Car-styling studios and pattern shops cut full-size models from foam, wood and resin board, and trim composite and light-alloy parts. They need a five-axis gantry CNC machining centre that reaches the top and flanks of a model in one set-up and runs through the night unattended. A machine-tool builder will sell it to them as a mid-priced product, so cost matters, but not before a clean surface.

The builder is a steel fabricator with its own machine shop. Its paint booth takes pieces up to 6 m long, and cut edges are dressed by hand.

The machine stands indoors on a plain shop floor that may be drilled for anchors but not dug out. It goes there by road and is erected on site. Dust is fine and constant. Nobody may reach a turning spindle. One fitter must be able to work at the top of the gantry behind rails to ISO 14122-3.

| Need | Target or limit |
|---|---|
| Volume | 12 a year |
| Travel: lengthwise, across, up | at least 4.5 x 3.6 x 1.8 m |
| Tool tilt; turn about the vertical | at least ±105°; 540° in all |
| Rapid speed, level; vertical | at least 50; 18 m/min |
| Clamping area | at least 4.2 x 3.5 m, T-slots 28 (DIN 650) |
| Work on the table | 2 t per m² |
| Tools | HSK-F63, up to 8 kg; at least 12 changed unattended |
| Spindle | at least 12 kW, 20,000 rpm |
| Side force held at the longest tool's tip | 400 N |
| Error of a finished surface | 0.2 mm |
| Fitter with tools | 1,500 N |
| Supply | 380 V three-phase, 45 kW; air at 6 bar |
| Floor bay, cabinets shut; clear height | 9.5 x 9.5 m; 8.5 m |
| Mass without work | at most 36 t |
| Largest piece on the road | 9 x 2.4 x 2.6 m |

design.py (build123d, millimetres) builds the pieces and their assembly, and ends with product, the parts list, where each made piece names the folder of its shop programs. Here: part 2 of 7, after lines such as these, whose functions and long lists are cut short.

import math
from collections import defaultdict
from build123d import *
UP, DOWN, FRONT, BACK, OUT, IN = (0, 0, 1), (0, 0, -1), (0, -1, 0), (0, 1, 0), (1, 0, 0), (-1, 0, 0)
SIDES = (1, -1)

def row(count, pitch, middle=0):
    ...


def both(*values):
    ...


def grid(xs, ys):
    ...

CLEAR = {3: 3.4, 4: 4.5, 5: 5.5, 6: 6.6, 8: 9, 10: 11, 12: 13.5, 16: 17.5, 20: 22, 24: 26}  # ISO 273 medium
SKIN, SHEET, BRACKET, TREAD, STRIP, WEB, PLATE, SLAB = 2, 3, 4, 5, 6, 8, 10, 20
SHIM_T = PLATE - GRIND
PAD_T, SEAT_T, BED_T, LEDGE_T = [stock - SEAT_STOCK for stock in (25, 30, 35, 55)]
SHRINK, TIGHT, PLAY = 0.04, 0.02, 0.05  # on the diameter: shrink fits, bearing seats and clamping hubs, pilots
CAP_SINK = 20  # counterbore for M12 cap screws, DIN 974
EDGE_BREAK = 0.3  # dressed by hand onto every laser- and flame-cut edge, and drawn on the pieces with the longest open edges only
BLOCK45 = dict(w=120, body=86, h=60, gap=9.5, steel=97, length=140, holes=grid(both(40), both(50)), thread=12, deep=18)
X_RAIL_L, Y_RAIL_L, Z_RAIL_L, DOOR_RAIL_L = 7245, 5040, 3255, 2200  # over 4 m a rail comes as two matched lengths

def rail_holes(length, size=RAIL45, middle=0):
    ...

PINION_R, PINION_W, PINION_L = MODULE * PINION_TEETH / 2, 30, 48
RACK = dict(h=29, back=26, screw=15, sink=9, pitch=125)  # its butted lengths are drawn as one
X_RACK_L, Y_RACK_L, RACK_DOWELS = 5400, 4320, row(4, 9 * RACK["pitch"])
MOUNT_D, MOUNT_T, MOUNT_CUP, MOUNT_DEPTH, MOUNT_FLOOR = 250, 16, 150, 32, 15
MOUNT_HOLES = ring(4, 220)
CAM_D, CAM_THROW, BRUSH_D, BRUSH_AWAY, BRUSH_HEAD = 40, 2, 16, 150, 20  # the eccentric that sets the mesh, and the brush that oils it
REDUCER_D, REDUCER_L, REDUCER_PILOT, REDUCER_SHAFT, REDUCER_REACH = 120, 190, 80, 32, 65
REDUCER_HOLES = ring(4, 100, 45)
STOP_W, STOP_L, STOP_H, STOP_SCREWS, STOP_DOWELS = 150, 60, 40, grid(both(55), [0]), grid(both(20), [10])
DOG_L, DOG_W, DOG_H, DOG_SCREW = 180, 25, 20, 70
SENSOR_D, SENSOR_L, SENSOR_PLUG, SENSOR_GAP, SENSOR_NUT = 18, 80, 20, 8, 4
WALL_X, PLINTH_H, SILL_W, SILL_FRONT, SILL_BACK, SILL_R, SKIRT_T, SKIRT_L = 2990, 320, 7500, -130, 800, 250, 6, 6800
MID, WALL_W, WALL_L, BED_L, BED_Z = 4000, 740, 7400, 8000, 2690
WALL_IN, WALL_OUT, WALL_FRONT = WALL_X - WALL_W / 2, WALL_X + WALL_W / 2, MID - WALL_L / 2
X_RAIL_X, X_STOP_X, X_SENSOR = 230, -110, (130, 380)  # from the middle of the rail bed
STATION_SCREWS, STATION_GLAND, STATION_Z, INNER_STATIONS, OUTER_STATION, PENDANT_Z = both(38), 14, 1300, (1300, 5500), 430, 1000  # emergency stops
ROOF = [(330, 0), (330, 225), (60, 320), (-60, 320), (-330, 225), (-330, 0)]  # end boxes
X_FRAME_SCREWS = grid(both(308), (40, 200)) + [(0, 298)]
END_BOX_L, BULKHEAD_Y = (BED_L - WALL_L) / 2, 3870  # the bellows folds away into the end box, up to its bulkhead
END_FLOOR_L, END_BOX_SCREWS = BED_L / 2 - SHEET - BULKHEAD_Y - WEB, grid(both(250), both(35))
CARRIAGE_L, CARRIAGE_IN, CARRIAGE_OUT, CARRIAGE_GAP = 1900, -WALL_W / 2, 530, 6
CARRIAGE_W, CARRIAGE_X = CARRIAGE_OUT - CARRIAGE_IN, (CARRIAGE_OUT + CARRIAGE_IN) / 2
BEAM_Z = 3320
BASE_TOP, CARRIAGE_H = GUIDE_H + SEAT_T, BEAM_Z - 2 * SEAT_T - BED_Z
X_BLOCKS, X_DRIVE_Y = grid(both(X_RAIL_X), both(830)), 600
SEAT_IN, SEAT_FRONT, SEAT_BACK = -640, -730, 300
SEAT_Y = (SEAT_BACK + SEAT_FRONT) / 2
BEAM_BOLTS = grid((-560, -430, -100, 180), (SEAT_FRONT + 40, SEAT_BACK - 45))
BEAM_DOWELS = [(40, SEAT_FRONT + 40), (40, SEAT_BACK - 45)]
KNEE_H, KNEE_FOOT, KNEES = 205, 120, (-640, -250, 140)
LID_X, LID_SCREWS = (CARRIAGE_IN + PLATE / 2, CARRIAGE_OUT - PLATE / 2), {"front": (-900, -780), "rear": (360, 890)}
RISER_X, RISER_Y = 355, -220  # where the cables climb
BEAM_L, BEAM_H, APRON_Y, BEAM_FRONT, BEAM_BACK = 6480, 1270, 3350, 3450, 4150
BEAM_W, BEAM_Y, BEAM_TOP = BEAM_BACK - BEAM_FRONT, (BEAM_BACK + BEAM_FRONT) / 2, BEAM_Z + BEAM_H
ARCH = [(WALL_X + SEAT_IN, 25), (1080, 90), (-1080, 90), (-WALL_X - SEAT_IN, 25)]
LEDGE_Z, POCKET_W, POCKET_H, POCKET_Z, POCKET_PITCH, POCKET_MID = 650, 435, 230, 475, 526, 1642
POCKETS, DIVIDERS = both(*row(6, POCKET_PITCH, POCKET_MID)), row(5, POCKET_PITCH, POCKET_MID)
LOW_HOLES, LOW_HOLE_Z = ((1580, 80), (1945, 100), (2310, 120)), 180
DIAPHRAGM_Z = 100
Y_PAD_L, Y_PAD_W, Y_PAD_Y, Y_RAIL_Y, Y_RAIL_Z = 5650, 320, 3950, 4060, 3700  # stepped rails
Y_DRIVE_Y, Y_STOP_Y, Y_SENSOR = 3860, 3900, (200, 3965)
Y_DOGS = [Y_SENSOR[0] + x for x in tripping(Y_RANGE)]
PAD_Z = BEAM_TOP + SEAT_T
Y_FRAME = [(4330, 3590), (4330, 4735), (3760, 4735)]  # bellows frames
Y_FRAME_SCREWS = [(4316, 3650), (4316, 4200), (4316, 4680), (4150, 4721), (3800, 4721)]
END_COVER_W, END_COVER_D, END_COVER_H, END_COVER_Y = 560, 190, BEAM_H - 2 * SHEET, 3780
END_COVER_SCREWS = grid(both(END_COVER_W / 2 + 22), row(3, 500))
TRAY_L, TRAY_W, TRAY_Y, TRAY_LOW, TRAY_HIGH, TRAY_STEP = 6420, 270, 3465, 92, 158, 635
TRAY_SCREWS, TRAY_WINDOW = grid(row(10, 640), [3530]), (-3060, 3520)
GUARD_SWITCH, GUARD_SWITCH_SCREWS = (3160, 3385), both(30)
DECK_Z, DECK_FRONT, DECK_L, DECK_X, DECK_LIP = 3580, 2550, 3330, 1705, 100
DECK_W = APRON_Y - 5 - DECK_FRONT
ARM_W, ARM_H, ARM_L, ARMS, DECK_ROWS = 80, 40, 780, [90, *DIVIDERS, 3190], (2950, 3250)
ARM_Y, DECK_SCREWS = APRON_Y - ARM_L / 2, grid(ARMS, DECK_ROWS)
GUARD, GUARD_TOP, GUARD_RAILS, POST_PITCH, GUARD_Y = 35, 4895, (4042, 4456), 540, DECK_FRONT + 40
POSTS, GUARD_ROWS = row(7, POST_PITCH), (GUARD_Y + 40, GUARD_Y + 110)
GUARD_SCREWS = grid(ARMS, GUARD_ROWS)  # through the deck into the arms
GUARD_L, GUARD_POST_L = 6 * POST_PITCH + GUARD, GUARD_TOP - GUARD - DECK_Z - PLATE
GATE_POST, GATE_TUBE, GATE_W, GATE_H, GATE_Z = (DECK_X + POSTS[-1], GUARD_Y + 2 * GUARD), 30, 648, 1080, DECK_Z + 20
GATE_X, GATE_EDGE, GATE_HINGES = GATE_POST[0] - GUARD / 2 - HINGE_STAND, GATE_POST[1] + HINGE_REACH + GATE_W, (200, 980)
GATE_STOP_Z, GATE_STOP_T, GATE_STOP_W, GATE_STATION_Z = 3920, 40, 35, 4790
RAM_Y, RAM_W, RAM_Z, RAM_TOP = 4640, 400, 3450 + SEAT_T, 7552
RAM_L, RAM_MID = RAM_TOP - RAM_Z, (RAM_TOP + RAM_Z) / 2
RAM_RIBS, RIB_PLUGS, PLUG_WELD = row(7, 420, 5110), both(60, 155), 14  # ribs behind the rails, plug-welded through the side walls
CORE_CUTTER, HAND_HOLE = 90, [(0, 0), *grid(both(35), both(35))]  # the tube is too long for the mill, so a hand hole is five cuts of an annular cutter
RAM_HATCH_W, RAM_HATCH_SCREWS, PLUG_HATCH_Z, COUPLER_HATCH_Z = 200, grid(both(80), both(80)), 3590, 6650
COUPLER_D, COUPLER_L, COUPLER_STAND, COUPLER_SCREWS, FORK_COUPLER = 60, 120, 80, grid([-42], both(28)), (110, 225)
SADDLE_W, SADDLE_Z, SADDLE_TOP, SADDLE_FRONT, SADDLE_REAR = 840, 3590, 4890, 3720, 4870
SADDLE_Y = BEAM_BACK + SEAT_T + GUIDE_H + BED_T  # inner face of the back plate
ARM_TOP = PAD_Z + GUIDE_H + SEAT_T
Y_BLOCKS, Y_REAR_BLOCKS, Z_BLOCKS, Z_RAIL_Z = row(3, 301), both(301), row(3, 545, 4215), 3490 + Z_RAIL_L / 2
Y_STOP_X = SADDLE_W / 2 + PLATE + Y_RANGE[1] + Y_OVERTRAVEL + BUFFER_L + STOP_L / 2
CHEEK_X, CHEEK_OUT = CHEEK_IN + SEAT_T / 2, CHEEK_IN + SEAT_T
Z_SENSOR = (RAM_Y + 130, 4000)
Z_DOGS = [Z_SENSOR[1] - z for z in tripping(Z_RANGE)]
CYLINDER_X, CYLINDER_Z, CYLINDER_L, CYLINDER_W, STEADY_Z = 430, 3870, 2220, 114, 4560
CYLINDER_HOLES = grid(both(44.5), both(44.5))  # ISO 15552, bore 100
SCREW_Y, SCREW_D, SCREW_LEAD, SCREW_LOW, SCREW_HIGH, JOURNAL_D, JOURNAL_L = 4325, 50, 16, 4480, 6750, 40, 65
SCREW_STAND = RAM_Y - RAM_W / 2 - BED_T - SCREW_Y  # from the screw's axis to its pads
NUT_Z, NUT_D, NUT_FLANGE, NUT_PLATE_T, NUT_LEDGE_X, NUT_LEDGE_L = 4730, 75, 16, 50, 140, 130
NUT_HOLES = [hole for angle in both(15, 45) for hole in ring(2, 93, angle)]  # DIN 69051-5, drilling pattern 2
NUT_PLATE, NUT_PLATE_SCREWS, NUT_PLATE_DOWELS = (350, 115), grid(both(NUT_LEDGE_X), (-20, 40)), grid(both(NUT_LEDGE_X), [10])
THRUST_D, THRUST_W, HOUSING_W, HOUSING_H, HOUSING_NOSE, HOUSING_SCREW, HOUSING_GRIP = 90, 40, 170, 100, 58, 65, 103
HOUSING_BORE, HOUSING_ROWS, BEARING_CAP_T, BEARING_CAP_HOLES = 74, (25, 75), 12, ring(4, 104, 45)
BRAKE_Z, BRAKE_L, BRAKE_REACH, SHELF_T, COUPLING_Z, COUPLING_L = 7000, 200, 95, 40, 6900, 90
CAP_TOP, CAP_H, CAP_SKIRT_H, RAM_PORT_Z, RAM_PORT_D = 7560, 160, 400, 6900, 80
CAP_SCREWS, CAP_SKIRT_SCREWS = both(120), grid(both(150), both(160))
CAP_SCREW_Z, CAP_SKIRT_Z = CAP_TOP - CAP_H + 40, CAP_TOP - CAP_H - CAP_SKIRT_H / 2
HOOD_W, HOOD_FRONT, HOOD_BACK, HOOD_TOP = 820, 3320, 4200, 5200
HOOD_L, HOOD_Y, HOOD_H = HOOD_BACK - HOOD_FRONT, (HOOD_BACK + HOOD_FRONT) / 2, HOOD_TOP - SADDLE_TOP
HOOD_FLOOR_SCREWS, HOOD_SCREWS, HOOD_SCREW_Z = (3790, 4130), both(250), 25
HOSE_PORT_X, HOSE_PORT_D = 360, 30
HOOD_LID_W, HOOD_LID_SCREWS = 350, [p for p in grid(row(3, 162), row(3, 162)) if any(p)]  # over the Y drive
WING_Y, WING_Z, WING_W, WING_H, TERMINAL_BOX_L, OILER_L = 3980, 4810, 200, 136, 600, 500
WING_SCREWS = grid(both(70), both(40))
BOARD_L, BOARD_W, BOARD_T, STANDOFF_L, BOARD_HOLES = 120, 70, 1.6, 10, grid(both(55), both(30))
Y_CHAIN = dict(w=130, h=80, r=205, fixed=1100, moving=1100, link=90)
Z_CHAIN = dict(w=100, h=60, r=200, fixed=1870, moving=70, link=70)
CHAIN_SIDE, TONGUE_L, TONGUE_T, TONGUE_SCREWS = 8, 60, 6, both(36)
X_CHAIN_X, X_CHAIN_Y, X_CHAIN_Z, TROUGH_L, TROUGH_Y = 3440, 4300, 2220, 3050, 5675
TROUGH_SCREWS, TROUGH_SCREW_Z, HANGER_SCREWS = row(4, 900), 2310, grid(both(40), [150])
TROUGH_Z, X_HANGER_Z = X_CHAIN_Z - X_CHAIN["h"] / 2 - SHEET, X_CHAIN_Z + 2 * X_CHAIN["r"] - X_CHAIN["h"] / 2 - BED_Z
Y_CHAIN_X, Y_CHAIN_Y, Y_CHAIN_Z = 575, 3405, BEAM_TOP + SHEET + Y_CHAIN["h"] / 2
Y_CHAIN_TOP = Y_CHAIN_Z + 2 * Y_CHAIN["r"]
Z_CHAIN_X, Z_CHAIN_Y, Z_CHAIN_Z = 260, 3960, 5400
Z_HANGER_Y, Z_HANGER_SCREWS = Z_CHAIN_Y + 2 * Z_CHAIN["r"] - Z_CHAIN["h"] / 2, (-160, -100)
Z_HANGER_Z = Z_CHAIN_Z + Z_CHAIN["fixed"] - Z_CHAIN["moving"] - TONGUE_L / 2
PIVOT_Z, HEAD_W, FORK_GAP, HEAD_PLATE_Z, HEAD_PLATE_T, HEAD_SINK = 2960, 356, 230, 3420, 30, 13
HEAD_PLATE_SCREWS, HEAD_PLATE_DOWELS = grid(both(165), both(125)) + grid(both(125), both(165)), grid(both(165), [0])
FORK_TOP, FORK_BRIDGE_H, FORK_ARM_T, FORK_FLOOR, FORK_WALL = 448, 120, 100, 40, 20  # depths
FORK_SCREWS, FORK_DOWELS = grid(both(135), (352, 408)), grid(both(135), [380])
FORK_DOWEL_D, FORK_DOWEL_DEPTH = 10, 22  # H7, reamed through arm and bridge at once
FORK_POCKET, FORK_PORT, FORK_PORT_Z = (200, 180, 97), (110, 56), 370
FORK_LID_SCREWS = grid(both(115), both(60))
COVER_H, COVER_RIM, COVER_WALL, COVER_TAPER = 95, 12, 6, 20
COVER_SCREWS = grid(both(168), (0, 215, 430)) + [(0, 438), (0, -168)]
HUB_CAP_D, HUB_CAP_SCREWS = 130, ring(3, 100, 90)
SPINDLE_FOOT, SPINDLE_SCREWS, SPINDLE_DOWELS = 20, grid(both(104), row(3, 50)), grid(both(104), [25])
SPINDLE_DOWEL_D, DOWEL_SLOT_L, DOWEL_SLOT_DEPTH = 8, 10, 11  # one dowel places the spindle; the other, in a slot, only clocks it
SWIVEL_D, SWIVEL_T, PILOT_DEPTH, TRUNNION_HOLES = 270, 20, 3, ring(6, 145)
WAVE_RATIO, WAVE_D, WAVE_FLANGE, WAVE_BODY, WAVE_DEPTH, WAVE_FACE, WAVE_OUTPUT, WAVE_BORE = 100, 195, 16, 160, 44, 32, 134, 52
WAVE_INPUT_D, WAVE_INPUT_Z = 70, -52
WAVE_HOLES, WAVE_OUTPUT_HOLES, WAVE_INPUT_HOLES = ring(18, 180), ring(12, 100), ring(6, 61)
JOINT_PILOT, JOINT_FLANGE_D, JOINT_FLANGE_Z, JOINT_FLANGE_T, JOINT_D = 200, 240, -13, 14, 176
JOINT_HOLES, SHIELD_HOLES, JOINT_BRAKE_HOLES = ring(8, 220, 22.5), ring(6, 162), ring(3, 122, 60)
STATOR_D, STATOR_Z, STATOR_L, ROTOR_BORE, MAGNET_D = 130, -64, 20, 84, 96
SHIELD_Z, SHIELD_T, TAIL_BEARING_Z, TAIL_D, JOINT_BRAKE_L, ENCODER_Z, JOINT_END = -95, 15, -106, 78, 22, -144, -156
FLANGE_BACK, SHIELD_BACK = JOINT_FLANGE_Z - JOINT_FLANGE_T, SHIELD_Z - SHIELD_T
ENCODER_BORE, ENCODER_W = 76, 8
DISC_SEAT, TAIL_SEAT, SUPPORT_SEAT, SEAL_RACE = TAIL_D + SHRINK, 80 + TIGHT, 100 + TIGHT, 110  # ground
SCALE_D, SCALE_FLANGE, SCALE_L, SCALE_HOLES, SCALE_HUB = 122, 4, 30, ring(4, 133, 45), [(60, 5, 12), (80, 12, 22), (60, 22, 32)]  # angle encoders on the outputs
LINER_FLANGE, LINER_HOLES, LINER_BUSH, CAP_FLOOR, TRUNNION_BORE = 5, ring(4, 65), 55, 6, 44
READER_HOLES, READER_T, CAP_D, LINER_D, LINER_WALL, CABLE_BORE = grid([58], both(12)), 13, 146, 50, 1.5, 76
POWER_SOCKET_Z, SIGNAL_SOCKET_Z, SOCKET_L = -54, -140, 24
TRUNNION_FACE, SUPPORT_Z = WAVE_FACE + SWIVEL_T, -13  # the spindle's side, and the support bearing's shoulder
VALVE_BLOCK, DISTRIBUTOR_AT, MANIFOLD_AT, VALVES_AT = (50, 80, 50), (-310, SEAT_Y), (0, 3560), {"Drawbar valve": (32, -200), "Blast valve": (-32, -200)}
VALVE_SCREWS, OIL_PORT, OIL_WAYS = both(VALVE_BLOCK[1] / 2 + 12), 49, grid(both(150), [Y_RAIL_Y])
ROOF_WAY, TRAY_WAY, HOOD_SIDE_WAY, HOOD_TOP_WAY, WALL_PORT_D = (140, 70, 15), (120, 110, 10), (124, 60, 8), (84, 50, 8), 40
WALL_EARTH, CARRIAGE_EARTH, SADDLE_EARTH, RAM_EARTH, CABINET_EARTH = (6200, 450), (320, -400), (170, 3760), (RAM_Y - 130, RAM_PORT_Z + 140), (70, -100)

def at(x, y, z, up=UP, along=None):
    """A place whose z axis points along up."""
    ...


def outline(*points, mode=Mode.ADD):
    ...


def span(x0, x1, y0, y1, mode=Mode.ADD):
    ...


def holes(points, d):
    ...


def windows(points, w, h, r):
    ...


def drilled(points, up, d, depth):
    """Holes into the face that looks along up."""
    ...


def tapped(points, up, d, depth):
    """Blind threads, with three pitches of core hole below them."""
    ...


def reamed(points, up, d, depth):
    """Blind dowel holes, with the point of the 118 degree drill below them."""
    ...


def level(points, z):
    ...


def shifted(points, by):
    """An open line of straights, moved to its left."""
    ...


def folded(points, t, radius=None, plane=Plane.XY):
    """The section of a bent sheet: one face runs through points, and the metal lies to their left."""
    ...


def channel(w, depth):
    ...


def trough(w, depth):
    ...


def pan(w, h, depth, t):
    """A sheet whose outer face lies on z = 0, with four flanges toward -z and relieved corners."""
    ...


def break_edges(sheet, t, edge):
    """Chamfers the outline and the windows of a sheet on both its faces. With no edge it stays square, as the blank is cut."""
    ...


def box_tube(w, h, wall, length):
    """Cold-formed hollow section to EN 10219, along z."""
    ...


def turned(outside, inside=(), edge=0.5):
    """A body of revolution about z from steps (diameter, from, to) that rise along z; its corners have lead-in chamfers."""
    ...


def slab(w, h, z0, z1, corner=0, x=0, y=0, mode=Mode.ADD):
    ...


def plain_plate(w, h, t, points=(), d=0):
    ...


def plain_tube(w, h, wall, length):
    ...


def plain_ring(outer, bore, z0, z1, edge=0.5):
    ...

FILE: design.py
def make_switch_dog():
    return plain_plate(DOG_L, DOG_W, DOG_H, grid(both(DOG_SCREW), [0]), CLEAR[6])


def make_end_box_roof():
    with BuildPart() as roof:
        extrude(folded(ROOF, SHEET), (END_BOX_L - SHEET) / 2, both=True)
    return roof.part


def gable(t, inset, screws):
    with BuildPart() as plate:
        with BuildSketch() as shape:
            outline(*shifted(ROOF, inset))
            fillet(shape.vertices().filter_by_position(Axis.Y, 1, WALL_W), 2.5 * SHEET - inset)
            if screws:
                holes(screws, 6)
        extrude(amount=t / 2, both=True)
    return plate.part


def make_end_box_face():
    return gable(SHEET, 0, ())


def make_end_box_back():
    return gable(WEB, SHEET, X_FRAME_SCREWS)


def make_end_box_floor():
    return plain_plate(2 * (ROOF[0][0] - SHEET), END_FLOOR_L, WEB, END_BOX_SCREWS, 8)


def make_chain_trough():
    with BuildPart() as tray:
        extrude(folded([(0, 160), (0, 0), (160, 0), (160, 80)], SHEET, plane=Plane.YZ), TROUGH_L / 2, both=True)
        drilled([(x, SHEET, TROUGH_SCREW_Z - TROUGH_Z) for x in TROUGH_SCREWS], BACK, CLEAR[8], SHEET)
        drilled([(X_CHAIN_Y - TONGUE_L / 2 - TROUGH_Y, X_CHAIN_X - WALL_OUT + y, SHEET) for y in TONGUE_SCREWS], UP, CLEAR[6], SHEET)
    return tray.part


# ---------------------------------------------------------------- end carriages

def block_holes(blocks, across=False):
    """The screws of size 45 blocks whose rails run along the sketch's x, or across it."""
    return [(x + (v if across else u), y + (u if across else v)) for x, y in blocks for u, v in BLOCK45["holes"]]


def beside_drive(rack):
    """From a drive's axis to its mesh cam, opposite the rack, and to its oil brush, over the rack's teeth; rack is the way to the rack."""
    u, v = rack[:2]
    return (-u * (MOUNT_D + CAM_D) / 2, -v * (MOUNT_D + CAM_D) / 2), (u * PINION_R + v * BRUSH_AWAY, v * PINION_R - u * BRUSH_AWAY)


def drive_holes(x, y, rack):
    cam, brush = beside_drive(rack)
    holes([(x, y)], MOUNT_CUP + 4)
    holes([(x + u, y + v) for u, v in MOUNT_HOLES + [(cam[0] - CAM_THROW * rack[1], cam[1] + CAM_THROW * rack[0])]], 12)
    holes([(x + brush[0], y + brush[1])], BRUSH_D)


def make_carriage_base():
    with BuildPart() as base:
        with BuildSketch():
            span(CARRIAGE_IN + PLATE, CARRIAGE_OUT - PLATE, PLATE - CARRIAGE_L / 2, CARRIAGE_L / 2 - PLATE)
            holes(block_holes(X_BLOCKS, across=True), CLEAR[12])
            drive_holes(0, X_DRIVE_Y, OUT)
            holes([X_SENSOR], SENSOR_D)
            holes([CARRIAGE_EARTH], 8)
            holes([(DISTRIBUTOR_AT[0], DISTRIBUTOR_AT[1] + y) for y in VALVE_SCREWS], 5)
            windows([(0, SEAT_Y)], 520, 800, 100)
            span(X_CHAIN_X - WALL_X - 80, CARRIAGE_OUT, RISER_Y - 60, RISER_Y + 60, Mode.SUBTRACT)
        extrude(amount=SEAT_T / 2, both=True)
    return base.part


def make_carriage_side():
    with BuildPart() as side:
        with BuildSketch():
            span(-CARRIAGE_L / 2, CARRIAGE_L / 2, CARRIAGE_GAP, CARRIAGE_H)
            holes([(y - TONGUE_L / 2, z) for y, z in HANGER_SCREWS], 8)
        extrude(amount=PLATE / 2, both=True)
        tapped([(y, CARRIAGE_H, 0) for ys in LID_SCREWS.values() for y in ys], BACK, 5, 12)
    return side.part


def make_carriage_end():
    with BuildPart() as end:
        with BuildSketch():
            span(CARRIAGE_IN + PLATE, CARRIAGE_OUT - PLATE, CARRIAGE_GAP, CARRIAGE_H)
            windows(grid(both(X_RAIL_X), [0]), 94, 88, 5)
            windows([(90, 0)], 150, 76, 5)  # rack and switch dogs pass here
            holes(X_FRAME_SCREWS, 6)
        extrude(amount=PLATE / 2, both=True)
    return end.part


def make_carriage_web():
    return plain_plate(CARRIAGE_W - 2 * PLATE, CARRIAGE_H - BASE_TOP, PLATE, grid(both(210), [0]), 300)


def make_carriage_seat():
    with BuildPart() as seat:
        with BuildSketch():
            span(SEAT_IN, CARRIAGE_OUT, SEAT_FRONT, SEAT_BACK)
            holes(BEAM_BOLTS, 20)
            holes(BEAM_DOWELS, 16)
            windows([(-70, SEAT_Y)], 440, 520, 100)
            windows([(RISER_X, RISER_Y)], 160, 140, 30)
        extrude(amount=SEAT_T / 2, both=True)
    return seat.part


def make_carriage_knee():
    reach = SEAT_IN - CARRIAGE_IN
    with BuildPart() as knee:
        with BuildSketch():
            outline((0, 0), (reach, 0), (reach, -20), (-KNEE_FOOT, -KNEE_H), (0, -KNEE_H))
        extrude(amount=SLAB / 2, both=True)
    return knee.part


def carriage_lid(y0, y1, screws):
    with BuildPart() as lid:
        with BuildSketch():
            span(CARRIAGE_IN - 4, CARRIAGE_OUT + 4, y0, y1)
            holes(grid(LID_X, screws), CLEAR[5])
        extrude(amount=SHEET / 2, both=True)
    return lid.part


def make_carriage_front_lid():
    return carriage_lid(-CARRIAGE_L / 2, SEAT_FRONT - 10, LID_SCREWS["front"])


def make_carriage_rear_lid():
    return carriage_lid(SEAT_BACK + 10, CARRIAGE_L / 2, LID_SCREWS["rear"])


def make_x_chain_hanger():
    with BuildPart() as hanger:
        extrude(folded([(0, 280), (0, 0), (-145, 0)], BRACKET), TONGUE_L, both=True)
        drilled([(BRACKET, z - X_HANGER_Z, y) for y, z in HANGER_SCREWS], OUT, CLEAR[8], BRACKET)
        drilled([(X_CHAIN_X - WALL_X - CARRIAGE_OUT + x, 0, 0) for x in TONGUE_SCREWS], BACK, CLEAR[6], BRACKET)
    return hanger.part


def make_drive_mount():  # it shifts in its wide screw holes as the mesh cam is turned
    floor = MOUNT_FLOOR - MOUNT_DEPTH
    with BuildPart() as mount:
        turned([(MOUNT_CUP, -MOUNT_DEPTH, 0), (MOUNT_D, 0, MOUNT_T)], [(REDUCER_PILOT, -MOUNT_DEPTH, floor), (REDUCER_D + 4, floor, MOUNT_T)])
        drilled(level(MOUNT_HOLES, MOUNT_T), UP, 14, MOUNT_T)
        drilled(level(REDUCER_HOLES, -MOUNT_DEPTH), DOWN, CLEAR[8], MOUNT_FLOOR)
    return mount.part


def make_mesh_cam():  # turned by a 36 mm spanner, then clamped
    with BuildPart() as cam:
        with BuildSketch():
            Circle(CAM_D / 2)
            Rectangle(CAM_D + 2, 36, mode=Mode.INTERSECT)
            holes([(0, CAM_THROW)], 12.5)
        extrude(amount=PLATE / 2, both=True)
    return cam.part


# ---------------------------------------------------------------- bridge

def beam_face(height):
    """The arched outline of the beam's upright plates, with the holes that pass through all of them."""
    end, foot = BEAM_L / 2, ARCH[0][0]
    outline((-end, 0), (-end, height), (end, height), (end, 0), (foot, 0), *ARCH, (-foot, 0))
    for x, d in LOW_HOLES:
        holes(grid(both(x), [LOW_HOLE_Z]), d)


def make_beam_rear_web():
    with BuildPart() as web:
        with BuildSketch():
            beam_face(BEAM_H - PLATE)
        extrude(amount=PLATE / 2, both=True)
    return web.part


def make_beam_front_web():
    with BuildPart() as web:
        with BuildSketch():
            beam_face(BEAM_H - PLATE)
            holes(grid(both(495, 2475), [800]), 50)
            holes(grid(both(1480), [755]), 120)
        extrude(amount=PLATE / 2, both=True)
    return web.part


def make_beam_apron():
    with BuildPart() as apron:
        with BuildSketch():
            beam_face(LEDGE_Z - WEB)
            windows(grid(POCKETS, [POCKET_Z]), POCKET_W, POCKET_H, 10)
            windows(grid(both(2950), [92]), 185, 110, 10)
        extrude(amount=WEB / 2, both=True)
    return apron.part


def make_beam_ledge(edge=EDGE_BREAK):
    with BuildPart() as ledge:
        Box(BEAM_L, BEAM_FRONT - APRON_Y, WEB)
        break_edges(ledge, WEB, edge)
    return ledge.part


def make_beam_divider():
    return plain_plate(BEAM_FRONT - APRON_Y - WEB, LEDGE_Z - WEB - DIAPHRAGM_Z, WEB)


def make_tray_gusset():
    height = BEAM_H - LEDGE_Z
    with BuildPart() as gusset:
        with BuildSketch():
            outline((0, 0), (0, height), (APRON_Y - BEAM_FRONT, height), (-30, 0))
        extrude(amount=WEB / 2, both=True)
    return gusset.part


def make_beam_top():
    with BuildPart() as top:
        with BuildSketch():
            Rectangle(BEAM_L, BEAM_W)
            holes([(x, y - BEAM_Y) for x, y in TRAY_SCREWS], 8)
            windows([(TRAY_WINDOW[0], TRAY_WINDOW[1] - BEAM_Y)], *TRAY_WAY)
        extrude(amount=PLATE / 2, both=True)
    return top.part


def make_beam_soffit():
    with BuildPart() as soffit:
        extrude(folded(ARCH, PLATE), (BEAM_BACK - APRON_Y) / 2, both=True)
    return soffit.part


def make_beam_diaphragm():
    with BuildPart() as diaphragm:
        with BuildSketch() as shape:
            span(PLATE - BEAM_W / 2, BEAM_W / 2 - PLATE, DIAPHRAGM_Z, BEAM_H - PLATE)
            chamfer(shape.vertices(), 20)
            windows(grid([0], row(3, 370, 680)), 400, 220, 80)
        extrude(amount=WEB / 2, both=True)
    return diaphragm.part


def make_beam_foot():
    with BuildPart() as foot:
        with BuildSketch():
            span(SEAT_IN, BEAM_L / 2 + PLATE - WALL_X, SEAT_FRONT, SEAT_BACK)
            holes(BEAM_BOLTS, CLEAR[20])
            holes(BEAM_DOWELS, 16)
            windows([(-190, BEAM_Y - MID)], 600, 480, 100)
        extrude(amount=SEAT_T / 2, both=True)
    return foot.part


def make_beam_end():
    def on_beam(points):
        return [(y - BEAM_Y, z - BEAM_Z) for y, z in points]

    ledge = BEAM_Z + LEDGE_Z
    with BuildPart() as end:
        with BuildSketch():
            outline(*on_beam([(APRON_Y, BEAM_Z), (BEAM_BACK, BEAM_Z), *Y_FRAME, (Y_FRAME[-1][0], BEAM_TOP), (BEAM_FRONT, BEAM_TOP), (BEAM_FRONT, ledge), (APRON_Y, ledge)]))
            holes(on_beam(Y_FRAME_SCREWS), 6)
            holes([(END_COVER_Y - BEAM_Y + y, BEAM_H / 2 + z) for y, z in END_COVER_SCREWS], 6)
            windows([(END_COVER_Y - BEAM_Y, 800)], 440, 600, 80)
        extrude(amount=PLATE / 2, both=True)
    return end.part


def make_upper_rail_pad():
    with BuildPart() as pad:
        with BuildSketch():
            Rectangle(Y_PAD_L, Y_PAD_W)
            holes(grid(rail_holes(Y_RAIL_L), [Y_RAIL_Y - Y_PAD_Y]), 12)
            holes(grid(rail_holes(Y_RACK_L, RACK), [Y_DRIVE_Y - PINION_R - RACK["screw"] - Y_PAD_Y]), 8)
            holes(grid(RACK_DOWELS, [Y_DRIVE_Y - PINION_R - RACK["screw"] - Y_PAD_Y]), 10)
            for points, d in ((STOP_SCREWS, 20), (STOP_DOWELS, 16)):
                holes([(end * (Y_STOP_X + x), Y_STOP_Y - Y_PAD_Y + y) for end in SIDES for y, x in points], d)
            holes([(x + dx, Y_SENSOR[1] - Y_PAD_Y) for x in Y_DOGS for dx in both(DOG_SCREW)], 6)
        extrude(amount=SEAT_T / 2, both=True)
    return pad.part


def make_lower_rail_pad():
    return plain_plate(Y_PAD_L, 100, SEAT_T, grid(rail_holes(Y_RAIL_L), [0]), 12)


def make_beam_end_cover():
    half = END_COVER_W / 2 - SHEET
    with BuildPart() as cover:
        hat = [(0, half + 42), (0, half), (END_COVER_D - SHEET, half), (END_COVER_D - SHEET, -half), (0, -half), (0, -half - 42)]
        extrude(folded(hat, SHEET), END_COVER_H / 2, both=True)
        drilled([(SHEET, y, z) for y, z in END_COVER_SCREWS], OUT, CLEAR[6], SHEET)
    return cover.part


def make_end_cover_lid():
    return plain_plate(END_COVER_D, END_COVER_W, SHEET)


def chain_tray(x0, x1, height, screws, edge):
    with BuildPart() as tray:
        extrude(folded(trough(TRAY_W, height), SHEET, plane=Plane.YZ.offset(x0)), x1 - x0, dir=OUT)
        slab(*TRAY_WAY[:2], 0, SHEET, TRAY_WAY[2], TRAY_WINDOW[0], TRAY_WINDOW[1] - TRAY_Y, Mode.SUBTRACT)
        break_edges(tray, SHEET, edge)
        drilled([(x, y - TRAY_Y, SHEET) for x, y in TRAY_SCREWS], UP, CLEAR[8], SHEET)
        drilled([(x, y - TRAY_Y, SHEET) for x, y in screws], UP, CLEAR[6], SHEET)
    return tray.part


def make_high_tray(edge=EDGE_BREAK):
    return chain_tray(-TRAY_L / 2, TRAY_STEP, TRAY_HIGH, [(Y_CHAIN_X - TONGUE_L / 2, Y_CHAIN_Y + y) for y in TONGUE_SCREWS], edge)


def make_low_tray(edge=EDGE_BREAK):
    return chain_tray(TRAY_STEP, TRAY_L / 2, TRAY_LOW, [(GUARD_SWITCH[0], GUARD_SWITCH[1] + y) for y in GUARD_SWITCH_SCREWS], edge)


def make_catwalk_arm():
    with BuildPart() as arm:
        box_tube(ARM_W, ARM_H, WEB, ARM_L)
        drilled([(0, ARM_H / 2, ARM_Y - y) for y in GUARD_ROWS + DECK_ROWS], BACK, 8, WEB)
    return arm.part


def catwalk_deck(side):
    reach = DECK_X + DECK_L / 2 - 1  # the two floors meet in the middle
    with BuildPart() as deck:
        extrude(folded([(0, DECK_LIP), (0, -TREAD), (DECK_W, -TREAD)], TREAD, plane=Plane.YZ), DECK_L / 2, both=True)
        slab(reach, DECK_W - 3 * TREAD, -TREAD, 0, x=side * (DECK_L - reach) / 2, y=(DECK_W + 3 * TREAD) / 2)
        drilled([(side * (x - DECK_X), y - DECK_FRONT, 0) for x, y in DECK_SCREWS + GUARD_SCREWS], UP, CLEAR[8], TREAD)
    return deck.part


def make_right_deck():
    return catwalk_deck(1)


def make_left_deck():
    return catwalk_deck(-1)

def make_guardrail_foot():
    with BuildPart() as foot:
        with BuildSketch():
            span(-GUARD_L / 2 - 12.5, GUARD_L / 2 + 12.5, -25, 130)
            holes([(x - DECK_X, y - GUARD_Y) for x, y in GUARD_SCREWS], CLEAR[8])
        extrude(amount=PLATE / 2, both=True)
    return foot.part


def make_guardrail_post():
    return plain_tube(GUARD, GUARD, BRACKET, GUARD_POST_L)


def make_guardrail_bar():
    return plain_tube(GUARD, GUARD, SHEET, GUARD_L)


def make_gate_post():
    station = GATE_STATION_Z - DECK_Z - PLATE - GUARD_POST_L / 2
    with BuildPart() as post:
        box_tube(GUARD, GUARD, BRACKET, GUARD_POST_L)
        drilled([(0, GUARD / 2, station + z) for z in STATION_SCREWS], BACK, 5, BRACKET)
        drilled([(0, GUARD / 2, z) for z in (station, 40 - GUARD_POST_L / 2)], BACK, STATION_GLAND + 1, BRACKET)
    return post.part


def make_gate_stile():
    return plain_tube(GATE_TUBE, GATE_TUBE, SHEET, GATE_H)


def make_gate_bar():
    return plain_tube(GATE_TUBE, GATE_TUBE, SHEET, GATE_W - 2 * GATE_TUBE)


def make_gate_toe_board():
    return plain_plate(GATE_W - 2 * GATE_TUBE, DECK_LIP, SHEET)


def make_gate_stop():  # keeps the gate from opening outward, and holds its switch
    root, finger, back = BEAM_L / 2 + PLATE - GATE_X, GATE_TUBE / 2, APRON_Y - GATE_EDGE
    with BuildPart() as stop:
        with BuildSketch() as shape:
            span(root, finger + GATE_STOP_W, back, back + GATE_STOP_W)
            span(finger, finger + GATE_STOP_W, -GATE_TUBE, back)
            fillet(shape.vertices().sort_by_distance((finger, back, 0))[0], 3)
        extrude(amount=GATE_STOP_T / 2, both=True)
        drilled([(0, back, 0)], FRONT, SENSOR_D, GATE_STOP_W)
    return stop.part


# ---------------------------------------------------------------- saddle

def on_saddle(points):
    return [(y - RAM_Y, z - SADDLE_Z) for y, z in points]


def make_saddle_back():
    with BuildPart() as back:
        with BuildSketch():
            span(-SADDLE_W / 2, SADDLE_W / 2, 0, ARM_TOP - SADDLE_Z)
            holes(block_holes(grid(Y_REAR_BLOCKS, [Y_RAIL_Z - SADDLE_Z])), CLEAR[12])
            windows([(0, 570)], 380, 560, 100)
        extrude(amount=BED_T / 2, both=True)
    return back.part


def make_saddle_arm():
    with BuildPart() as arm:
        with BuildSketch():
            span(-SADDLE_W / 2, SADDLE_W / 2, SADDLE_FRONT - Y_DRIVE_Y, SADDLE_Y - BED_T - Y_DRIVE_Y)
            holes(block_holes(grid(Y_BLOCKS, [Y_RAIL_Y - Y_DRIVE_Y])), CLEAR[12])
            drive_holes(0, 0, FRONT)
            holes([(Y_SENSOR[0], Y_SENSOR[1] - Y_DRIVE_Y)], SENSOR_D)
            holes([(SADDLE_EARTH[0], SADDLE_EARTH[1] - Y_DRIVE_Y)], 8)
            holes([(x, y - Y_DRIVE_Y) for x, y in OIL_WAYS], 32)
        extrude(amount=SEAT_T / 2, both=True)
    return arm.part


def make_saddle_cheek():
    nose = SADDLE_FRONT + 20
    with BuildPart() as cheek:
        with BuildSketch():
            outline(*on_saddle([(SADDLE_Y, SADDLE_Z), (SADDLE_REAR, SADDLE_Z), (SADDLE_REAR, SADDLE_TOP), (nose, SADDLE_TOP), (nose, ARM_TOP), (SADDLE_Y, ARM_TOP)]))
            holes(block_holes(on_saddle(grid([RAM_Y], Z_BLOCKS)), across=True), CLEAR[12])
            windows(on_saddle([(4420, 4210)]), 180, 520, 60)
            holes(on_saddle([Z_SENSOR]), SENSOR_D)
            holes(on_saddle([(WING_Y + y, WING_Z + z) for y, z in WING_SCREWS]), 8)
            holes(on_saddle([(WING_Y, WING_Z)]), 60)
        extrude(amount=SEAT_T / 2, both=True)
        tapped(level(on_saddle(grid(HOOD_FLOOR_SCREWS, [SADDLE_TOP])), 0), BACK, 8, 16)
    return cheek.part


def make_saddle_tie():
    with BuildPart() as tie:
        with BuildSketch():
            span(-CHEEK_OUT, CHEEK_OUT, -1060, 0)
            windows(grid([0], (-285, -775)), 400, 340, 80)
        extrude(amount=PLATE / 2, both=True)
    return tie.part


def make_saddle_end():  # strikes the buffers and takes the bellows
    low, back = PAD_Z + CARRIAGE_GAP, SADDLE_Y - BED_T
    with BuildPart() as end:
        with BuildSketch():
            outline(*on_saddle([*Y_FRAME, (Y_FRAME[-1][0], low), (back, low), (back, SADDLE_Z)]))
            windows(on_saddle([(Y_RAIL_Y, PAD_Z)]), 94, 88, 5)
            windows(on_saddle([(Y_DRIVE_Y - PINION_R - 12, PAD_Z), (Y_SENSOR[1], PAD_Z)]), 42, 72, 5)
            holes(on_saddle(Y_FRAME_SCREWS), 6)
        extrude(amount=PLATE / 2, both=True)
    return end.part


def shelf_outline():
    inner, edge, back = CHEEK_OUT - CYLINDER_X, SADDLE_W / 2 - CYLINDER_X - 15, SADDLE_Y - RAM_Y
    outline((inner, back), (edge, back), (edge, back + 80), (80, -80), (80, 80), (inner, 180))


def make_cylinder_shelf():
    with BuildPart() as shelf:
        with BuildSketch():
            shelf_outline()
            holes([(0, 0)], 56)
            holes(CYLINDER_HOLES, CLEAR[10])
        extrude(amount=SLAB / 2, both=True)
    return shelf.part


def make_cylinder_steady():
    with BuildPart() as steady:
        with BuildSketch():
            shelf_outline()
            windows([(0, 0)], CYLINDER_W + 1, CYLINDER_W + 1, 10)
        extrude(amount=PLATE / 2, both=True)
    return steady.part


def make_nut_ledge():
    with BuildPart() as ledge:
        with BuildSketch():
            Rectangle(80, NUT_LEDGE_L)
            for points, d in ((NUT_PLATE_SCREWS, 12), (NUT_PLATE_DOWELS, 8)):
                holes([(0, SCREW_Y + y - SADDLE_Y - NUT_LEDGE_L / 2) for x, y in points if x > 0], d)
        extrude(amount=LEDGE_T / 2, both=True)
    return ledge.part


def make_nut_plate():
    with BuildPart() as plate:
        slab(*NUT_PLATE, -NUT_PLATE_T, 0)
        CounterSinkHole(NUT_D / 2, NUT_D / 2 + 0.5, counter_sink_angle=90)
        tapped(level(NUT_HOLES, 0), UP, 10, 22)
        drilled(level(NUT_PLATE_SCREWS, 0), UP, CLEAR[12], NUT_PLATE_T)
        drilled(level(NUT_PLATE_DOWELS, 0), UP, 8, NUT_PLATE_T)
    return plate.part


def make_fitting_pad():  # ground to suit at assembly
    return plain_plate(120, 140, SHIM_T, BLOCK45["holes"], CLEAR[12])


def make_hood_floor():
    with BuildPart() as floor:
        pan(HOOD_W - 2 * SHEET - 10, HOOD_L - 2 * SHEET, 40, TREAD)
        slab(420, 400, -TREAD, 0, corner=30, y=HOOD_Y - Y_DRIVE_Y, mode=Mode.SUBTRACT)
        drilled([(x, HOOD_Y - y, 0) for x, y in grid(both(CHEEK_X), HOOD_FLOOR_SCREWS)], UP, CLEAR[8], TREAD)
        drilled([(MANIFOLD_AT[0], HOOD_Y - MANIFOLD_AT[1] + y, 0) for y in VALVE_SCREWS], UP, 5, TREAD)
        drilled([(x, HOOD_L / 2, -HOOD_SCREW_Z) for x in HOOD_SCREWS], BACK, 5, HOOD_L)
    return floor.part


def make_hood():
    with BuildPart() as hood:
        extrude(folded(channel(HOOD_L, HOOD_H), SHEET, plane=Plane.YZ), HOOD_W / 2 - SHEET, both=True)
        for x in both(Z_CHAIN_X):
            slab(*HOOD_TOP_WAY[:2], -SHEET, 0, HOOD_TOP_WAY[2], x, Z_CHAIN_Y - HOOD_Y, Mode.SUBTRACT)
        slab(HOOD_LID_W - 50, HOOD_LID_W - 50, -SHEET, 0, corner=30, y=Y_DRIVE_Y - HOOD_Y, mode=Mode.SUBTRACT)
        drilled([(x, Y_DRIVE_Y - HOOD_Y + y, 0) for x, y in HOOD_LID_SCREWS], UP, 3, SHEET)
        drilled([(x, HOOD_L / 2, HOOD_SCREW_Z - HOOD_H) for x in HOOD_SCREWS], BACK, CLEAR[5], HOOD_L)
        drilled([(x, HOOD_L / 2, -HOOD_H / 2) for x in both(HOSE_PORT_X)], BACK, HOSE_PORT_D, SHEET)  # air to the cylinders
    return hood.part


def make_hood_lid():
    return plain_plate(HOOD_LID_W, HOOD_LID_W, SKIN, HOOD_LID_SCREWS, CLEAR[3])


def hood_side(cable_port):
    with BuildPart() as side:
        with BuildSketch() as shape:
            span(-HOOD_L / 2, HOOD_L / 2, -HOOD_H, 0)
            fillet(shape.vertices().group_by(Axis.Y)[-1], 2.5 * SHEET)
            if cable_port:
                windows([(Y_CHAIN_Y - HOOD_Y, Y_CHAIN_TOP - HOOD_TOP)], *HOOD_SIDE_WAY)
            else:
                windows(grid(row(10, 30, Y_DRIVE_Y - HOOD_Y), [-HOOD_H / 2]), 8, 140, 3)  # vents
        extrude(amount=SHEET / 2, both=True)
    return side.part


def make_hood_right_side():
    return hood_side(cable_port=True)


def make_hood_left_side():
    return hood_side(cable_port=False)


def chain_socket(chain, length, depth, tongue):
    """A channel that takes a chain's end; the tongue is screwed to its web."""
    with BuildPart() as socket:
        extrude(folded(channel(chain["w"] + 6 * BRACKET, depth), BRACKET), length, dir=UP)
        drilled([(x, 0, tongue) for x in TONGUE_SCREWS], BACK, CLEAR[6], BRACKET)
    return socket.part


def make_y_chain_socket():
    length = Y_CHAIN_X - HOOD_W / 2
    return chain_socket(Y_CHAIN, length, 100, length - TONGUE_L / 2)


def make_socket_gusset():
    with BuildPart() as gusset:
        with BuildSketch():
            outline((0, 0), (110, 0), (110, -10), (10, -100), (0, -100))
        extrude(amount=BRACKET / 2, both=True)
    return gusset.part


def make_z_chain_socket():
    return chain_socket(Z_CHAIN, 235, 75, Z_CHAIN_Z - TONGUE_L / 2 - HOOD_TOP)


def make_terminal_box():
    with BuildPart() as box:
        extrude(folded(trough(WING_W, WING_H), SHEET, plane=Plane.YZ.offset(STRIP - TERMINAL_BOX_L / 2)), TERMINAL_BOX_L - STRIP - SHEET, dir=OUT)
        drilled(level(BOARD_HOLES, SHEET), UP, 3, SHEET)
        drilled([(x, WING_W / 2, WING_H - 16) for x in both(250)], BACK, 3, WING_W)
    return box.part


def make_terminal_box_root():
    with BuildPart() as root:
        with BuildSketch():
            RectangleRounded(WING_W, WING_H, 2.5 * SHEET)
            holes(WING_SCREWS, CLEAR[8])
            holes([(0, 0)], 60)
        extrude(amount=STRIP / 2, both=True)
    return root.part


def make_terminal_box_end():
    with BuildPart() as end:
        slab(WING_W, WING_H, -SHEET / 2, SHEET / 2, corner=2.5 * SHEET)
    return end.part


def make_terminal_box_lid():
    with BuildPart() as lid:
        extrude(folded(channel(WING_W + 2 * SKIN, 34), SKIN, plane=Plane.YZ), TERMINAL_BOX_L / 2 - 1, both=True)
        drilled([(x, WING_W, -21) for x in both(250)], BACK, CLEAR[3], 2 * WING_W)
    return lid.part


def make_switch_board():  # gathers the overtravel switches
    with BuildPart() as board:
        with BuildSketch():
            Rectangle(BOARD_L, BOARD_W)
            holes(BOARD_HOLES, 3.2)
        extrude(amount=BOARD_T)
    return board.part


# ---------------------------------------------------------------- ram

def make_ram_tube():
    half = RAM_W / 2
    with BuildPart() as ram:
        box_tube(RAM_W, RAM_W, PLATE, RAM_L)
        drilled([(half, 0, RAM_PORT_Z - RAM_MID)], OUT, RAM_PORT_D, RAM_W)
        drilled([(half, y, Z_HANGER_Z - RAM_MID) for y in Z_HANGER_SCREWS], OUT, 8, RAM_W)
        drilled([(half, y, CAP_SCREW_Z - RAM_MID) for y in CAP_SCREWS], OUT, 6, RAM_W)
        drilled([(x, half, CAP_SKIRT_Z + z - RAM_MID) for x, z in CAP_SKIRT_SCREWS], BACK, 6, RAM_W)
        drilled([(half, Z_SENSOR[0] - RAM_Y, z + dz - RAM_MID) for z in Z_DOGS for dz in both(DOG_SCREW)], OUT, 6, PLATE)
        drilled([(half, RAM_EARTH[0] - RAM_Y, RAM_EARTH[1] - RAM_MID)], OUT, 8, PLATE)
        drilled([(half, y, z - RAM_MID) for y, z in grid(RIB_PLUGS, RAM_RIBS)], OUT, PLUG_WELD, RAM_W)
        for face, z in ((FRONT, PLUG_HATCH_Z), (BACK, COUPLER_HATCH_Z)):
            for u, v in HAND_HOLE:
                drilled([(u, face[1] * half, z + v - RAM_MID)], face, CORE_CUTTER, PLATE)
            drilled([(u, face[1] * half, z + v - RAM_MID) for u, v in RAM_HATCH_SCREWS], face, 6, PLATE)
    return ram.part


def make_ram_rib():
    with BuildPart() as rib:
        with BuildSketch():
            RectangleRounded(RAM_W - 2 * PLATE - 0.4, RAM_W - 2 * PLATE - 0.4, 30)
            holes([(0, 0)], 220)
        extrude(amount=WEB / 2, both=True)
    return rib.part


def ram_hatch(threaded):
    with BuildPart() as hatch:
        with BuildSketch():
            RectangleRounded(RAM_HATCH_W, RAM_HATCH_W, 20)
            holes(RAM_HATCH_SCREWS, CLEAR[6])
            if threaded:
                holes(threaded, 6)
        extrude(amount=STRIP)
    return hatch.part


def make_plug_hatch():  # over the plugs of the C axis
    return ram_hatch(())


def make_coupler_hatch():  # the head's cables and hoses hang from it
    return ram_hatch(COUPLER_SCREWS)


def make_ram_foot():
    with BuildPart() as foot:
        with BuildSketch():
            RectangleRounded(RAM_W + 24, RAM_W + 24, 30)
            holes([(0, 0)], 270)
            holes(HEAD_PLATE_SCREWS, 12)
            holes(HEAD_PLATE_DOWELS, 10)
        extrude(amount=SEAT_T / 2, both=True)
    return foot.part


def make_ram_rail_pad():
    return plain_plate(Z_RAIL_L, 90, PAD_T, grid(rail_holes(Z_RAIL_L), [0]), 12)


def screw_pad(height, rows):
    with BuildPart() as pad:
        with BuildSketch():
            span(-110, 110, 0, height)
            holes(grid(both(HOUSING_SCREW), rows), 12)
        extrude(amount=BED_T / 2, both=True)
    return pad.part


def make_upper_screw_pad():
    return screw_pad(BRAKE_Z - SCREW_HIGH - 2, (*HOUSING_ROWS, BRAKE_Z - SHELF_T / 2 - SCREW_HIGH))


def make_lower_screw_pad():
    return screw_pad(HOUSING_H, HOUSING_ROWS)


def pad_block(z0, z1):
    slab(HOUSING_W, HOUSING_NOSE + SCREW_STAND, z0, z1, y=(SCREW_STAND - HOUSING_NOSE) / 2)


def pad_screws(rows):
    """Counterbored holes from a block's nose to its pad."""
    with Locations(*[at(x, -HOUSING_NOSE, z, FRONT) for x, z in grid(both(HOUSING_SCREW), rows)]):
        CounterBoreHole(CLEAR[12] / 2, CAP_SINK / 2, HOUSING_NOSE + SCREW_STAND - HOUSING_GRIP)


def make_screw_housing():
    with BuildPart() as housing:
        pad_block(0, HOUSING_H)
        with Locations(at(0, 0, 0, DOWN)):
            CounterSinkHole(THRUST_D / 2, THRUST_D / 2 + 0.5, THRUST_W, 90)
        Hole(HOUSING_BORE / 2)
        tapped(level(BEARING_CAP_HOLES, 0), DOWN, 6, 15)
        pad_screws(HOUSING_ROWS)
    return housing.part


def make_bearing_cap():
    with BuildPart() as cap:
        turned([(2 * HOUSING_NOSE, -BEARING_CAP_T, 0)], [(SCREW_D + 2, -BEARING_CAP_T, -3), (74, -3, 0)])
        drilled(level(BEARING_CAP_HOLES, 0), UP, CLEAR[6], BEARING_CAP_T)
    return cap.part


def make_brake_shelf():
    with BuildPart() as shelf:
        pad_block(-SHELF_T, 0)
        CounterSinkHole(REDUCER_PILOT / 2, REDUCER_PILOT / 2 + 0.5, counter_sink_angle=90)
        drilled(level(REDUCER_HOLES, 0), UP, CLEAR[8], SHELF_T)
        pad_screws([-SHELF_T / 2])
    return shelf.part


def make_ram_cap():
    with BuildPart() as cap:
        pan(RAM_W + 2 * SHEET, RAM_W + 2 * SHEET + 30, CAP_H, SHEET)
        drilled([(RAM_W, y, CAP_SCREW_Z - CAP_TOP) for y in CAP_SCREWS], OUT, CLEAR[6], 2 * RAM_W)
    return cap.part


def make_cap_skirt():
    return plain_plate(RAM_W - 4, CAP_SKIRT_H, SHEET, CAP_SKIRT_SCREWS, CLEAR[6])


def make_z_chain_hanger():
    with BuildPart() as hanger:
        extrude(folded([(0, 235), (0, -BRACKET), (112, -BRACKET)], BRACKET), TONGUE_L / 2, both=True)
        drilled([(BRACKET, RAM_Y + y - Z_HANGER_Y, 0) for y in Z_HANGER_SCREWS], OUT, CLEAR[8], BRACKET)
        drilled([(Z_CHAIN_X - RAM_W / 2 + x, 0, 0) for x in TONGUE_SCREWS], BACK, CLEAR[6], BRACKET)
    return hanger.part


# ---------------------------------------------------------------- head

def head_plate_outline():
    half, tip = RAM_W / 2 + 12, CYLINDER_X + 45
    with BuildSketch() as shape:
        outline((half, -half), (tip, -45), (tip, 45), (half, half), (-half, half), (-tip, 45), (-tip, -45), (-half, -half))
        fillet(shape.vertices(), 30)
    return shape.sketch


def make_head_plate():  # its ears take the balance rods
    with BuildPart() as plate:
        extrude(head_plate_outline(), HEAD_PLATE_T, dir=UP)
        with Locations((0, 0, HEAD_PLATE_T)):
            CounterSinkHole(JOINT_PILOT / 2, JOINT_PILOT / 2 + 0.5, counter_sink_angle=90)
        drilled(level(JOINT_HOLES, 0), DOWN, 8, HEAD_PLATE_T)
        drilled(level(HEAD_PLATE_DOWELS, 0), DOWN, 10, HEAD_PLATE_T)
        drilled(level(grid(both(CYLINDER_X), [0]), 0), DOWN, 20, HEAD_PLATE_T)
        with Locations(*[at(x, y, 0, DOWN) for x, y in HEAD_PLATE_SCREWS]):
            CounterBoreHole(CLEAR[12] / 2, CAP_SINK / 2, HEAD_SINK)
    return plate.part


def make_joint_housing():
    with BuildPart() as housing:
        turned([(JOINT_D, SHIELD_Z, FLANGE_BACK), (JOINT_FLANGE_D, FLANGE_BACK, JOINT_FLANGE_Z), (JOINT_PILOT - 3 * PLAY, JOINT_FLANGE_Z, 0)],
               [(STATOR_D + PLAY, SHIELD_Z, STATOR_Z), (STATOR_D - 5, STATOR_Z, -WAVE_DEPTH - 1), (WAVE_BODY, -WAVE_DEPTH - 1, 0)])
        tapped(level(WAVE_HOLES, 0), UP, 6, 16)
        tapped(level(SHIELD_HOLES, SHIELD_Z), DOWN, 5, 12)
        drilled(level(JOINT_HOLES, JOINT_FLANGE_Z), UP, CLEAR[8], JOINT_FLANGE_T)
        drilled([(0, JOINT_D / 2, POWER_SOCKET_Z)], BACK, 12, 30)
    return housing.part


def make_rotor_shaft():
    shoulder, web = TAIL_BEARING_Z + 10, WAVE_INPUT_Z - 6
    with BuildPart() as shaft:
        turned([(ENCODER_BORE - PLAY, ENCODER_Z - 2, ENCODER_Z + ENCODER_W), (DISC_SEAT, ENCODER_Z + ENCODER_W, TAIL_BEARING_Z - 1),
                (TAIL_SEAT, TAIL_BEARING_Z - 1, shoulder), (ROTOR_BORE - PLAY, shoulder, STATOR_Z), (90, STATOR_Z, WAVE_INPUT_Z + 5)],
               [(69, ENCODER_Z - 2, web), (WAVE_BORE, web, WAVE_INPUT_Z), (WAVE_INPUT_D, WAVE_INPUT_Z, WAVE_INPUT_Z + 5)])
        drilled(level(WAVE_INPUT_HOLES, WAVE_INPUT_Z), UP, CLEAR[4], 6)
    return shaft.part


def make_end_shield():
    with BuildPart() as shield:
        turned([(JOINT_D, SHIELD_BACK, SHIELD_Z), (STATOR_D, SHIELD_Z, SHIELD_Z + 3)], [(95, SHIELD_BACK, TAIL_BEARING_Z), (100, TAIL_BEARING_Z, SHIELD_Z + 3)])
        drilled(level(SHIELD_HOLES, SHIELD_BACK), DOWN, CLEAR[5], SHIELD_T)
        drilled(level(JOINT_BRAKE_HOLES, SHIELD_BACK), DOWN, 4, SHIELD_T + 3)
    return shield.part


def make_joint_cap():
    floor = JOINT_END + CAP_FLOOR
    with BuildPart() as cap:
        turned([(CAP_D, JOINT_END, SHIELD_BACK - 5), (JOINT_D, SHIELD_BACK - 5, SHIELD_BACK)], [(LINER_BUSH, JOINT_END, floor), (CAP_D - 8, floor, SHIELD_BACK)])
        drilled(level(SHIELD_HOLES, SHIELD_BACK), UP, CLEAR[5], 5)
        drilled(level(SCALE_HOLES, JOINT_END), DOWN, 3, CAP_FLOOR)
        drilled([(0, CAP_D / 2, SIGNAL_SOCKET_Z)], BACK, 12, 8)
    return cap.part


def make_cable_liner():  # turns with the fork, drives its angle encoder and keeps the cables off the spinning shaft
    return plain_ring(LINER_D, LINER_D - 2 * LINER_WALL, JOINT_END - SCALE_HUB[-1][2] - 4, WAVE_FACE + 16, edge=0)


def make_liner_flange():
    neck, seat = WAVE_FACE + LINER_FLANGE, WAVE_FACE + 16
    with BuildPart() as flange:
        turned([(CABLE_BORE - 2 * PLAY, WAVE_FACE, neck), (58, neck, seat + 6)], [(LINER_D + 0.1, WAVE_FACE, seat), (LINER_D - 4, seat, seat + 6)], edge=1)
        drilled(level(LINER_HOLES, neck), UP, CLEAR[3], LINER_FLANGE)
    return flange.part


def make_fork_bridge():
    low = FORK_TOP - FORK_BRIDGE_H
    with BuildPart() as bridge:
        slab(HEAD_W, FORK_GAP, low, FORK_TOP)
        slab(*FORK_POCKET[:2], low, low + FORK_POCKET[2], corner=20, mode=Mode.SUBTRACT)
        drilled([(0, 0, FORK_TOP)], UP, WAVE_OUTPUT, PILOT_DEPTH)
        chamfer(bridge.edges().filter_by(GeomType.CIRCLE).sort_by(Axis.Z)[-1], 0.5)
        drilled([(0, 0, FORK_TOP)], UP, CABLE_BORE, FORK_BRIDGE_H)
        drilled(level(WAVE_OUTPUT_HOLES, FORK_TOP), UP, CLEAR[8], FORK_BRIDGE_H)
        with BuildSketch(Plane.XZ):
            with Locations((0, FORK_PORT_Z)):
                RectangleRounded(*FORK_PORT, 15)
        extrude(amount=FORK_GAP, both=True, mode=Mode.SUBTRACT)
        tapped(level(FORK_LID_SCREWS, low), DOWN, 5, 12)
        for face in (FRONT, BACK):
            tapped([(x, face[1] * FORK_GAP / 2, z) for x, z in FORK_SCREWS], face, 12, 28)
            reamed([(x, face[1] * FORK_GAP / 2, z) for x, z in FORK_DOWELS], face, FORK_DOWEL_D, FORK_DOWEL_DEPTH)
    return bridge.part


def make_fork_lid():
    return plain_plate(260, 210, SHEET, FORK_LID_SCREWS, CLEAR[5])


def fork_outline(inset, z, corner):
    """The arm as seen along the A axis, which is the origin."""
    half = HEAD_W / 2 - inset
    with BuildSketch(Plane.XY.offset(z)) as shape:
        with BuildLine():
            Polyline((half, 0), (half, FORK_TOP - inset), (-half, FORK_TOP - inset), (-half, 0))
            ThreePointArc((-half, 0), (0, -half), (half, 0))
        make_face()
        fillet(shape.vertices().group_by(Axis.Y)[-1], corner)
    return shape.sketch


def make_fork_arm():
    with BuildPart() as arm:
        extrude(fork_outline(0, 0, 6), FORK_ARM_T)
        extrude(fork_outline(FORK_WALL, FORK_FLOOR, 12), FORK_ARM_T, mode=Mode.SUBTRACT)
        with Locations((0, 0, FORK_FLOOR)):
            CounterSinkHole(JOINT_PILOT / 2, JOINT_PILOT / 2 + 0.5, counter_sink_angle=90)
        slab(*FORK_PORT, 0, FORK_FLOOR, corner=15, y=FORK_PORT_Z, mode=Mode.SUBTRACT)
        tapped(level(JOINT_HOLES, FORK_FLOOR), UP, 8, 19)
        drilled(level(FORK_SCREWS, 0), DOWN, CLEAR[12], FORK_FLOOR)
        drilled(level(FORK_DOWELS, 0), DOWN, FORK_DOWEL_D, FORK_FLOOR)
        tapped(level(COVER_SCREWS, FORK_ARM_T), UP, 6, 17)
        tapped([(FORK_COUPLER[0] + x, FORK_COUPLER[1] + y, FORK_FLOOR) for x, y in COUPLER_SCREWS], UP, 6, 14)
    return arm.part


def cover_dome(stock=0):
    """The outside of the cast cover, with stock for milling under its rim."""
    with BuildPart() as dome:
        extrude(fork_outline(0, 0, 6), COVER_RIM, taper=2)
        if stock:
            extrude(fork_outline(-0.1, -stock, 6.1), stock, taper=math.degrees(math.atan(0.1 / stock)))
        extrude(fork_outline(FORK_WALL, COVER_RIM, 45), COVER_H - COVER_RIM, taper=COVER_TAPER)
        fillet(dome.edges().group_by(Axis.Z)[-1], 12)
        fillet(dome.faces().filter_by(Axis.Z).sort_by(Axis.Z)[1].inner_wires()[0].edges(), 3)
    return dome.part


def cover_hollow(stock=0):
    inset = FORK_WALL + COVER_WALL + 1 - (COVER_RIM + stock) * math.tan(math.radians(COVER_TAPER))
    with BuildPart() as room:
        extrude(fork_outline(inset, -stock, 65 - inset), COVER_H - COVER_WALL + stock, taper=COVER_TAPER)
        fillet(room.edges().group_by(Axis.Z)[-1], 6)
    return room.part


def make_arm_cover():
    with BuildPart() as cover:
        add(cover_dome())
        add(cover_hollow(), mode=Mode.SUBTRACT)
        drilled(level(COVER_SCREWS, COVER_RIM), UP, CLEAR[6], COVER_RIM)
        drilled(level(HUB_CAP_SCREWS, COVER_H), UP, 5, COVER_WALL)
    return cover.part


def make_hub_cap():
    with BuildPart() as cap:
        with BuildSketch():
            Circle(HUB_CAP_D / 2)
            holes(HUB_CAP_SCREWS, CLEAR[5])
        extrude(amount=SKIN)
    return cap.part


def dowel_slot():
    """It points at the round dowel hole, and so takes up the scatter of the spindle's own holes."""
    with BuildSketch(Plane.XY.offset(SWIVEL_T)) as shape:
        with Locations(SPINDLE_DOWELS[1]):
            SlotOverall(DOWEL_SLOT_L, SPINDLE_DOWEL_D + PLAY)
    return shape.sketch


def make_swivel_plate():
    with BuildPart() as plate:
        turned([(SWIVEL_D, -PILOT_DEPTH, SWIVEL_T)], [(WAVE_OUTPUT, -PILOT_DEPTH, 0), (66, 0, SWIVEL_T / 2), (118, SWIVEL_T / 2, SWIVEL_T)])
        drilled(level(WAVE_OUTPUT_HOLES, 0), DOWN, CLEAR[8], SWIVEL_T)
        drilled(level(SPINDLE_SCREWS, SWIVEL_T), UP, 10, SWIVEL_T + PILOT_DEPTH)
        drilled([(*SPINDLE_DOWELS[0], SWIVEL_T)], UP, SPINDLE_DOWEL_D, SWIVEL_T + PILOT_DEPTH)
        extrude(dowel_slot(), -DOWEL_SLOT_DEPTH, mode=Mode.SUBTRACT)
    return plate.part

def make_trunnion():
    tail, pilot = FLANGE_BACK - SCALE_HUB[-1][2], TRUNNION_FACE + PILOT_DEPTH
    with BuildPart() as trunnion:
        turned([(LINER_D, tail, FLANGE_BACK - 3), (SUPPORT_SEAT, FLANGE_BACK - 3, SUPPORT_Z), (SEAL_RACE, SUPPORT_Z, WAVE_FACE), (170, WAVE_FACE, TRUNNION_FACE), (90 - PLAY, TRUNNION_FACE, pilot)],
               [(TRUNNION_BORE, tail, SUPPORT_Z), (CABLE_BORE, SUPPORT_Z, pilot)])
        drilled(level(TRUNNION_HOLES, WAVE_FACE), DOWN, CLEAR[8], SWIVEL_T)
    return trunnion.part
